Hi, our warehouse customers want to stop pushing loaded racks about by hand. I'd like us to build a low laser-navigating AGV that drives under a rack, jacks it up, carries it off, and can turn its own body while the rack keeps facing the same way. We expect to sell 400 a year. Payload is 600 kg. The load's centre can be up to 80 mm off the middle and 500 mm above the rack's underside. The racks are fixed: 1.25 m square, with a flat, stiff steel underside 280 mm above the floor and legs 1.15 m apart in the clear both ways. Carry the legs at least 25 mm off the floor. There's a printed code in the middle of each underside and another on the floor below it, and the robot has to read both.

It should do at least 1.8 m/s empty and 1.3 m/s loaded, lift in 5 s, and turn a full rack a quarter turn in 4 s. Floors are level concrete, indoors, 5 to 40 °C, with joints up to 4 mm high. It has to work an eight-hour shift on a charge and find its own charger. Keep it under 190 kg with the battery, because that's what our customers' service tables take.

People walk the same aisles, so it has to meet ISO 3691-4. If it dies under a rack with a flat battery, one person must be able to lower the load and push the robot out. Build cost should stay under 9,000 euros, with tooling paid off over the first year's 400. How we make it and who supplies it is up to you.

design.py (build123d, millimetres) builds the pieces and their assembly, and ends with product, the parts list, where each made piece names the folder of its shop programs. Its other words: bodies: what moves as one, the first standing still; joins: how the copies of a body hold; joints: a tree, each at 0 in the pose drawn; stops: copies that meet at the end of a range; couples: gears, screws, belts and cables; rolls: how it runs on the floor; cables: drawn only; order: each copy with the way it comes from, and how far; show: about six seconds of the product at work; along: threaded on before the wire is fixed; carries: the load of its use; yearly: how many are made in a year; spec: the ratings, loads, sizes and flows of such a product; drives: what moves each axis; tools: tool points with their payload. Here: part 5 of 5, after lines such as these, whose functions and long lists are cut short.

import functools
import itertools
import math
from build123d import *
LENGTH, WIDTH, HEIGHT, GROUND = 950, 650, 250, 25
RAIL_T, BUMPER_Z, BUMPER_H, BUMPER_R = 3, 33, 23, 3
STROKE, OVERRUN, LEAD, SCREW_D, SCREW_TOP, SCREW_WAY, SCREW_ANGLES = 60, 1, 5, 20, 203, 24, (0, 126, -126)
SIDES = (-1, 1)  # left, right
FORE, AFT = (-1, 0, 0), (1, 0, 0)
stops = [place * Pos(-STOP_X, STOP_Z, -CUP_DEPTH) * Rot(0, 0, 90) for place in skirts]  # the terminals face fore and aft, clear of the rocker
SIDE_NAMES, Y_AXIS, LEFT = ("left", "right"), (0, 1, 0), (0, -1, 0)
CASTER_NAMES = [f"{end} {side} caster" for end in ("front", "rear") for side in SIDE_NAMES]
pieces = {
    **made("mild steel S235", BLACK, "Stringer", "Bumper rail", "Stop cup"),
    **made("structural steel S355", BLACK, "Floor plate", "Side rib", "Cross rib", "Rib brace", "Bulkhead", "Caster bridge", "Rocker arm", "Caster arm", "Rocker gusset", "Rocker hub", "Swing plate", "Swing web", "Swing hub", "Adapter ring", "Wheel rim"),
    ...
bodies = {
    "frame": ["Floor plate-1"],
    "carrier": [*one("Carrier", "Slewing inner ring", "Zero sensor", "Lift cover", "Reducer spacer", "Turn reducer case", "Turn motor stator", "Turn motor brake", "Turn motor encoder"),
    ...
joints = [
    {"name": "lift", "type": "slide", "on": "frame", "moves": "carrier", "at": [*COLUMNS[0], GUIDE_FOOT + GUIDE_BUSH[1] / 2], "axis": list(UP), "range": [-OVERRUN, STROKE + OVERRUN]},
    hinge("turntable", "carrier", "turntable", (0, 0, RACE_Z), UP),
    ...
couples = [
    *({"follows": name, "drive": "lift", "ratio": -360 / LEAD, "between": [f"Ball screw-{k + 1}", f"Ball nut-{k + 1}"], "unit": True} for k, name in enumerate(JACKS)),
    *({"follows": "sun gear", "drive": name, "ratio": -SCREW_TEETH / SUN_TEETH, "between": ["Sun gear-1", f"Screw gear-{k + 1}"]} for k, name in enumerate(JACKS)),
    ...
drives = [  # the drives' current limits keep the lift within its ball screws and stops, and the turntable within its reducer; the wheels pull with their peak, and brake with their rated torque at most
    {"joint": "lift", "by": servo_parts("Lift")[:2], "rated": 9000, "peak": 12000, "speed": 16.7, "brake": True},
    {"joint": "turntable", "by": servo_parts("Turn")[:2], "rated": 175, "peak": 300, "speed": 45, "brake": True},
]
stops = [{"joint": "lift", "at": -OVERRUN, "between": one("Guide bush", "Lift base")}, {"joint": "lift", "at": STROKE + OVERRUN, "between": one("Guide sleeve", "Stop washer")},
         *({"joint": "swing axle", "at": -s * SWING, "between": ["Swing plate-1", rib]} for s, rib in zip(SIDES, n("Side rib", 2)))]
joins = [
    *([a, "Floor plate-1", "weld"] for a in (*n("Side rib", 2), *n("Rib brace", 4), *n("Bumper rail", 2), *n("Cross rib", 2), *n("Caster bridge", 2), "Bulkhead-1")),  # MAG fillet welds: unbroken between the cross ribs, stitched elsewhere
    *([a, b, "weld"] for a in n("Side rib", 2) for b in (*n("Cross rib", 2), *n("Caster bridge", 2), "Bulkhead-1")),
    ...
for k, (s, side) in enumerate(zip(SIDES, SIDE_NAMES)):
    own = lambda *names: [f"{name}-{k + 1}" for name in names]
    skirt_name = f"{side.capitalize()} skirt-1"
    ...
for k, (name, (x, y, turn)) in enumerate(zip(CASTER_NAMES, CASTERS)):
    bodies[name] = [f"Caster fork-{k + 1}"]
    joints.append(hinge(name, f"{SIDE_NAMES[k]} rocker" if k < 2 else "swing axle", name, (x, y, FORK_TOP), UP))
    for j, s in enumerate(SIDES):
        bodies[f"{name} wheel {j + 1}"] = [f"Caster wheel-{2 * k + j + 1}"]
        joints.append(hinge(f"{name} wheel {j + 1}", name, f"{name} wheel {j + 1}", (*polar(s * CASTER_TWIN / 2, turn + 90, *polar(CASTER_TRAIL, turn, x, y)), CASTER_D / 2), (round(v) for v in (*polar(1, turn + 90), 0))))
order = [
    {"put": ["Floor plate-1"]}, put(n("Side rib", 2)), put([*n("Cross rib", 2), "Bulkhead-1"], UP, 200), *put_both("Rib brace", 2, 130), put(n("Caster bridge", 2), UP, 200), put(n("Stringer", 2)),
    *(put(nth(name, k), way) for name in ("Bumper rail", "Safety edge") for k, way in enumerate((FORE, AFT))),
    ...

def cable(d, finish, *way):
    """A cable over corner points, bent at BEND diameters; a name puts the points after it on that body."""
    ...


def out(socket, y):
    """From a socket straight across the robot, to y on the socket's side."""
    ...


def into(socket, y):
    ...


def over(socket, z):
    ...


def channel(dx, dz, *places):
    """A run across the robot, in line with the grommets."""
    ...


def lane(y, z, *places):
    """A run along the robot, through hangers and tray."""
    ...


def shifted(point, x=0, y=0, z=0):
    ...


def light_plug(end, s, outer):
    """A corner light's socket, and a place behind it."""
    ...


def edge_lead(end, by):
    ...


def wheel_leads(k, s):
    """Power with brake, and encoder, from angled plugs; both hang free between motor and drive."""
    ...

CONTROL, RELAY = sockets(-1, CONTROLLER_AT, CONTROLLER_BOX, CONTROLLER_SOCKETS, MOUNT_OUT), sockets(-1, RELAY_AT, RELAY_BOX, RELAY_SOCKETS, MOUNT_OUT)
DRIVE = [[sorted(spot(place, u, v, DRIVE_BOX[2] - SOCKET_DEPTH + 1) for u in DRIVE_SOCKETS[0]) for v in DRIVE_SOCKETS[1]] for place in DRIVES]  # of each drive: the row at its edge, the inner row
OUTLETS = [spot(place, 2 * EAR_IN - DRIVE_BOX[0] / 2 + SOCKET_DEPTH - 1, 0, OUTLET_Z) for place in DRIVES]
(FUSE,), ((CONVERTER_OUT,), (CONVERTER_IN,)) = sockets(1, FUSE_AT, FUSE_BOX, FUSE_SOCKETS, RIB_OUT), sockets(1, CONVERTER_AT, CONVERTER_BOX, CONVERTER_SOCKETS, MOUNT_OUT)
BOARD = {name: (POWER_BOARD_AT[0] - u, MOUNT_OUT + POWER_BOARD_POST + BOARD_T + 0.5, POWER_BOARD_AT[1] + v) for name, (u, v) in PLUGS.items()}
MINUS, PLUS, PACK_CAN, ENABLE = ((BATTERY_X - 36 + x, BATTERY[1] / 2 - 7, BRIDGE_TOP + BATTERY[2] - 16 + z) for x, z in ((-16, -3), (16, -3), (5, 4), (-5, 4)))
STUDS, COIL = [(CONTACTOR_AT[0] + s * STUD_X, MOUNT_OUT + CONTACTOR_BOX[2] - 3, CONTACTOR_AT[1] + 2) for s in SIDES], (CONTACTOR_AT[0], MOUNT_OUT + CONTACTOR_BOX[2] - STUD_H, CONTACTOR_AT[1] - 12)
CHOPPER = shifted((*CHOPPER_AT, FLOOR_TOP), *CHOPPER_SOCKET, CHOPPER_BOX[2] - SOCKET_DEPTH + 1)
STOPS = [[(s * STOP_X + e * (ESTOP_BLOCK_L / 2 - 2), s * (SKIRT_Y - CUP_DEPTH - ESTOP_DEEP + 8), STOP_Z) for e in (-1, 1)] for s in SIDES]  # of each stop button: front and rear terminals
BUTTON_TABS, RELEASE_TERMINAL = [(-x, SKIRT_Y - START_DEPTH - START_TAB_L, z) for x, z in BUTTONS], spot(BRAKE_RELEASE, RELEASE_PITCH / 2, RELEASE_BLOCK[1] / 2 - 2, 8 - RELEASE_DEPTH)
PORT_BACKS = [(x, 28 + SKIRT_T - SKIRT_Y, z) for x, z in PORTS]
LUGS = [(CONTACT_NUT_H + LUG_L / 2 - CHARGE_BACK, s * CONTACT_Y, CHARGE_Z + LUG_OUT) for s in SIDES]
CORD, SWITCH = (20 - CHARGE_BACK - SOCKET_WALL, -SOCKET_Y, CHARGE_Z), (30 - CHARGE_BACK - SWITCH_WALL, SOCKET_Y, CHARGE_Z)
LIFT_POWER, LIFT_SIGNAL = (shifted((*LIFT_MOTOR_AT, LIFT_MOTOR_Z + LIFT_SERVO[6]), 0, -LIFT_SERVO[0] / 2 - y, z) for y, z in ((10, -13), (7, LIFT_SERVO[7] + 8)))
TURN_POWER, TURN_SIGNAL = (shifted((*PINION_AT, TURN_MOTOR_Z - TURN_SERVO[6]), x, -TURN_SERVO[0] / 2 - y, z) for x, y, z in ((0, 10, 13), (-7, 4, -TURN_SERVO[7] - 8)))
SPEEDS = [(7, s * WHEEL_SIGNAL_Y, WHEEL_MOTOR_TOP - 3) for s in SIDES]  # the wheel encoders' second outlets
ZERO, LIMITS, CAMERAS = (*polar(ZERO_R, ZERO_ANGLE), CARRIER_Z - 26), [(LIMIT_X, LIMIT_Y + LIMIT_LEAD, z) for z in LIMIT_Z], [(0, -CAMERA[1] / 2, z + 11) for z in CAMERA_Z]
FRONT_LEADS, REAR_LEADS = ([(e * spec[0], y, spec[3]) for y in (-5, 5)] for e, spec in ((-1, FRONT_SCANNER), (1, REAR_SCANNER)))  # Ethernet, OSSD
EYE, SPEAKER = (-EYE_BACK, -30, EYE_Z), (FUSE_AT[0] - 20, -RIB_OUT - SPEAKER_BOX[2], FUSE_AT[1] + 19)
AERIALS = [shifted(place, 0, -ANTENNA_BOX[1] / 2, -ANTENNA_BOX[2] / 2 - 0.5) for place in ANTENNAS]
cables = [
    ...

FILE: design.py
    cable(7, "black", *out(MINUS, 246), *into(BOARD["minus"], 246)),
    cable(9, "red", *out(BOARD["right wheel"], 256), *lane(256, 183, 40, -75), *into(DRIVE[1][1][1], 271)),
    cable(9, "red", *out(BOARD["left wheel"], 264), *channel(6, 6, 261, -314), (179, -266, 179), *lane(-263, 182, 60, -80), *into(DRIVE[0][0][1], -260)),
    cable(8, "red", *out(BOARD["chopper"], 269), *channel(13, -2, 278, 160), (259, 140, 119), *over(CHOPPER, 122)),
    cable(7, "red", *out(BOARD["lift"], 284), *channel(-12, 5, 266, 149), (224, 49, 133), *over(DRIVE[2][0][3], 134)),
    cable(6, "red", *out(BOARD["turn"], 250), (122, 272, 96), *channel(-7, 0, 298, 49), (227, -40, 129), *over(DRIVE[3][0][3], 130)),
    cable(5, "red", *out(BOARD["converter"], 242), (155, 243, 149), (149, 249, 106), *into(CONVERTER_IN, 258)),
    cable(5, "red", *out(CONVERTER_OUT, 258), *channel(-6, -11, 258, -290), *into(CONTROL[0][4], -290)),  # 24 V
    cable(4, "red", LUGS[0], shifted(LUGS[0], 24), (-385, -17, 140), (-365, 170, 150), *lane(266, 198, -310, 150), *into(shifted(BOARD["dock"], 2.5), 266)),
    cable(4, "black", LUGS[1], shifted(LUGS[1], 23), (-380, 22, 119), (-355, 170, 150), *lane(264, 189, -305, 135), *into(shifted(BOARD["dock"], -2.5), 262)),
    cable(7, "red", CORD, shifted(CORD, 40), (-350, -45, 135), (-335, 160, 165), *lane(256, 196, -300, 70), *into(shifted(BOARD["cord"], 2.5), 256)),  # hand socket
    cable(4, "grey", SWITCH, shifted(SWITCH, 21), (-390, 49, 149), (-377, 172, 161), *lane(263, 203, -308, 232), *into(ENABLE, 255)),  # main switch
    *wheel_leads(0, -1), *wheel_leads(1, 1),
    cable(8, "orange", LIFT_POWER, shifted(LIFT_POWER, y=-42), (-110, 40, 105), shifted(OUTLETS[2], -35), OUTLETS[2]),
    cable(5, "green", LIFT_SIGNAL, shifted(LIFT_SIGNAL, y=-22), (-165, 55, 165), *over(DRIVE[2][1][0], 140)),
    cable(7, "orange", "carrier", TURN_POWER, shifted(TURN_POWER, y=-40), (100, -177, 59), "frame", shifted(OUTLETS[3], 31), OUTLETS[3]),  # this and the next two bow as the lift rises
    cable(5, "green", "carrier", TURN_SIGNAL, shifted(TURN_SIGNAL, -72), (62, -160, 95), "frame", (62, -80, 128), *over(DRIVE[3][1][3], 130)),
    cable(3, "grey", "carrier", ZERO, shifted(ZERO, z=-17), "frame", *over(DRIVE[3][1][2], 195)),
    cable(3, "grey", LIMITS[0], shifted(LIMITS[0], -30), *over(DRIVE[2][1][3], 135)),
    cable(3, "grey", LIMITS[1], shifted(LIMITS[1], -30), *over(DRIVE[2][1][2], 150)),
    cable(6, "violet", *out(RELAY[2][0], -273), (85, -262, 153), *lane(-245, 181, 64, -70), *into(DRIVE[0][0][2], -254)),
    cable(6, "violet", *out(DRIVE[0][1][0], -275), (-229, -227, 170), (-302, -215, 172), (-304, 214, 163), (-238, 233, 159), *into(DRIVE[1][1][0], 257)),
    cable(6, "violet", *out(RELAY[2][5], -269), *channel(-7, 4, -272, -123), (217, -57, 143), (68, -36, 144), *over(DRIVE[3][0][2], 138)),
    cable(6, "violet", *over(DRIVE[3][0][0], 132)[::-1], *over(DRIVE[2][0][0], 132)),
    cable(4, "violet", *out(CONTROL[0][1], -266), *into(RELAY[2][1], -266)),  # CAN and 24 V
    cable(4, "violet", *out(PACK_CAN, 266), (252, 275, 170), *channel(2, -12, 290, -289), *into(CONTROL[1][5], -293)),
    cable(4, "yellow", *out(RELAY[1][0], -269), (116, -288, 169), *lane(-265, 189, 105, -240), shifted(STOPS[0][1], 22), STOPS[0][1]),  # stop buttons
    cable(4, "yellow", STOPS[0][0], shifted(STOPS[0][0], -19), (-322, 232, 152), *lane(266, 183, -288, 170), (235, 258, 160), shifted(STOPS[1][0], -15), STOPS[1][0]),
    cable(4, "yellow", STOPS[1][1], shifted(STOPS[1][1], 16), (309, 244, 101), *channel(8, -10, 276, -295), *into(RELAY[1][3], -284)),
    cable(4, "yellow", *out(COIL, 264), *channel(-12, -3, 264, -264), *into(RELAY[1][5], -264)),
    cable(4, "yellow", *out(BOARD["stop"], 275), (231, 285, 140), *channel(-3, -4, 290, -277), *into(RELAY[2][4], -277)),  # precharge and pilot
    cable(4, "yellow", *out(BUTTON_TABS[1], -205), (-286, -271, 167), (-262, -272, 202), *lane(-265, 203, -235, 125), (162, -281, 182), *into(RELAY[2][2], -284)),  # start and reset
    cable(4, "yellow", *out(BUTTON_TABS[0], 266), *into(shifted(BUTTON_TABS[1], 5.5), 266)),
    cable(4, "yellow", edge_lead(-1, -RAIL_T), edge_lead(-1, 24), (-328, -288, 45), (-327, -286, 184), *lane(-265, 196, -280, 112), (124, -282, 175), *into(RELAY[1][1], -294)),  # safety edges

    cable(4, "yellow", edge_lead(1, -RAIL_T), edge_lead(1, 24), *lane(-292, 38, 335, 190), *into(RELAY[1][2], -292)),
    cable(4, "yellow", FRONT_LEADS[1], shifted(FRONT_LEADS[1], z=-25), (-373, -10, 118), (-365, -186, 162), *lane(-260, 196, -329, 159), (187, -287, 165), *into(RELAY[2][3], -300)),  # scanners
    cable(4, "yellow", REAR_LEADS[1], shifted(REAR_LEADS[1], z=-30), *lane(-36, 54, 417, 255), *channel(-1, 1, -75, -287), *into(RELAY[1][4], -272)),
    cable(5, "yellow", "left rocker", SPEEDS[0], shifted(SPEEDS[0], 38), (36, -195, 139), "frame", (48, -240, 142), (110, -262, 109), *into(RELAY[0][0], -271)),  # wheel speeds
    cable(5, "yellow", "right rocker", SPEEDS[1], shifted(SPEEDS[1], 45), "frame", (90, 56, 121), (212, 56, 120), *channel(-14, 4, -20, -269), *into(RELAY[0][5], -271)),
    cable(5, "yellow", RELEASE_TERMINAL, shifted(RELEASE_TERMINAL, z=22), (-327, 101, 186), (-324, -221, 183), *lane(-260, 202, -340, 150), (178, -306, 181), *into(RELAY[0][2], -305)),  # brake release
    cable(5, "red", shifted(CORD, 0, -6, -3), shifted(CORD, 42, -6, -3), (-365, -75, 133), (-337, -213, 156), *lane(-260, 191, -329, 150), (158, -299, 168), *into(RELAY[0][1], -305)),  # rescue supply
    cable(5, "blue", FRONT_LEADS[0], shifted(FRONT_LEADS[0], z=-19), (-382, -30, 122), (-357, -169, 143), *lane(-255, 197, -315, 82), *into(CONTROL[2][1], -262)),
    cable(5, "blue", REAR_LEADS[0], shifted(REAR_LEADS[0], z=-22), *lane(-44, 48, 420, 246), *channel(14, 6, -110, -286), *into(CONTROL[0][6], -259)),
    cable(5, "blue", EYE, shifted(EYE, 40), (-381, -167, 146), *lane(-255, 191, -322, 70), *into(CONTROL[2][0], -263)),
    cable(4, "blue", CAMERAS[0], shifted(CAMERAS[0], y=-12), (110, -38, 118), (231, -50, 118), *channel(-1, 7, -120, -280), *into(CONTROL[1][6], -272)),  # code cameras
    cable(4, "blue", CAMERAS[1], shifted(CAMERAS[1], y=-13), (81, -73, 132), (240, -32, 141), *channel(-3, 12, -135, -277), *into(CONTROL[0][5], -279)),
    cable(4, "blue", *out(CONTROL[2][6], -258), *into(PORT_BACKS[0], -272)),  # service ports
    cable(4, "blue", *out(CONTROL[2][5], -258), (240, -260, 158), *into(PORT_BACKS[1], -270)),
    cable(3, "black", *out(CONTROL[1][4], -256), (250, -256, 105), *into(SPEAKER, -254)),
    cable(3, "black", AERIALS[0], shifted(AERIALS[0], y=-10), (-367, -213, 171), *lane(-254, 203, -337, 111), *into(CONTROL[2][2], -256)),  # antennas
    cable(3, "black", AERIALS[1], shifted(AERIALS[1], y=-9), (392, -245, 136), (330, -263, 165), (216, -256, 170), *into(CONTROL[2][4], -255)),
    cable(3, "black", *light_plug(-1, -1, 1), (-355, -259, 135), *lane(-254, 185, -324, 66), (86, -254, 160), *into(CONTROL[1][0], -262)),  # front lights
    cable(3, "black", *light_plug(-1, -1, -1), (-399, -186, 160), (-396, -110, 165), (-380, 0, 170), (-396, 110, 165), (-399, 186, 160), *light_plug(-1, 1, -1)[::-1]),
    cable(3, "black", *light_plug(1, -1, 1), (329, -272, 95), (255, -298, 112), *into(CONTROL[1][3], -302)),  # rear lights
    cable(3, "black", *light_plug(1, -1, -1), *((395, s * 188, 122) for s in SIDES), *light_plug(1, 1, -1)[::-1]),
]
product = {
    "name": "Rotary jacking transport robot, 600 kg, with laser navigation",
    "yearly": 400,
    "pieces": pieces, "bodies": bodies, "joins": joins, "joints": joints, "stops": stops, "couples": couples, "drives": drives, "cables": cables, "order": order,
    "rolls": {"along": list(AFT), "wheels": [[f"{side} wheel", f"Tread-{k + 1}"] for k, side in enumerate(SIDE_NAMES)] + [[f"{CASTER_NAMES[k // 2]} wheel {k % 2 + 1}", f"Caster wheel-{k + 1}"] for k in range(8)]},
    "tools": [{"on": "Load plate-1", "at": [0, 0, HEIGHT], "payload_kg": 600}],
    "carries": [{"on": ["Load plate-1"], "newtons": 5900}],
    "show": [
        {"move": {CASTER_NAMES[0]: -90, CASTER_NAMES[1]: -90}, "seconds": 0.5},
        {"move": {"roll": 400}, "seconds": 1.3},
        {"move": {"lift": STROKE}, "light": True, "seconds": 1.5},
        {"move": {"turntable": 180}, "seconds": 2},
        {"move": {"roll": 700}, "seconds": 1},
        {"move": {"lift": 0}, "seconds": 1.2},
    ],
    "spec": {"size": [LENGTH, WIDTH, HEIGHT], "grams": 170000, "volts": 48, "watts": 145, "run_hours": 8},  # watts: the mean over a shift
}
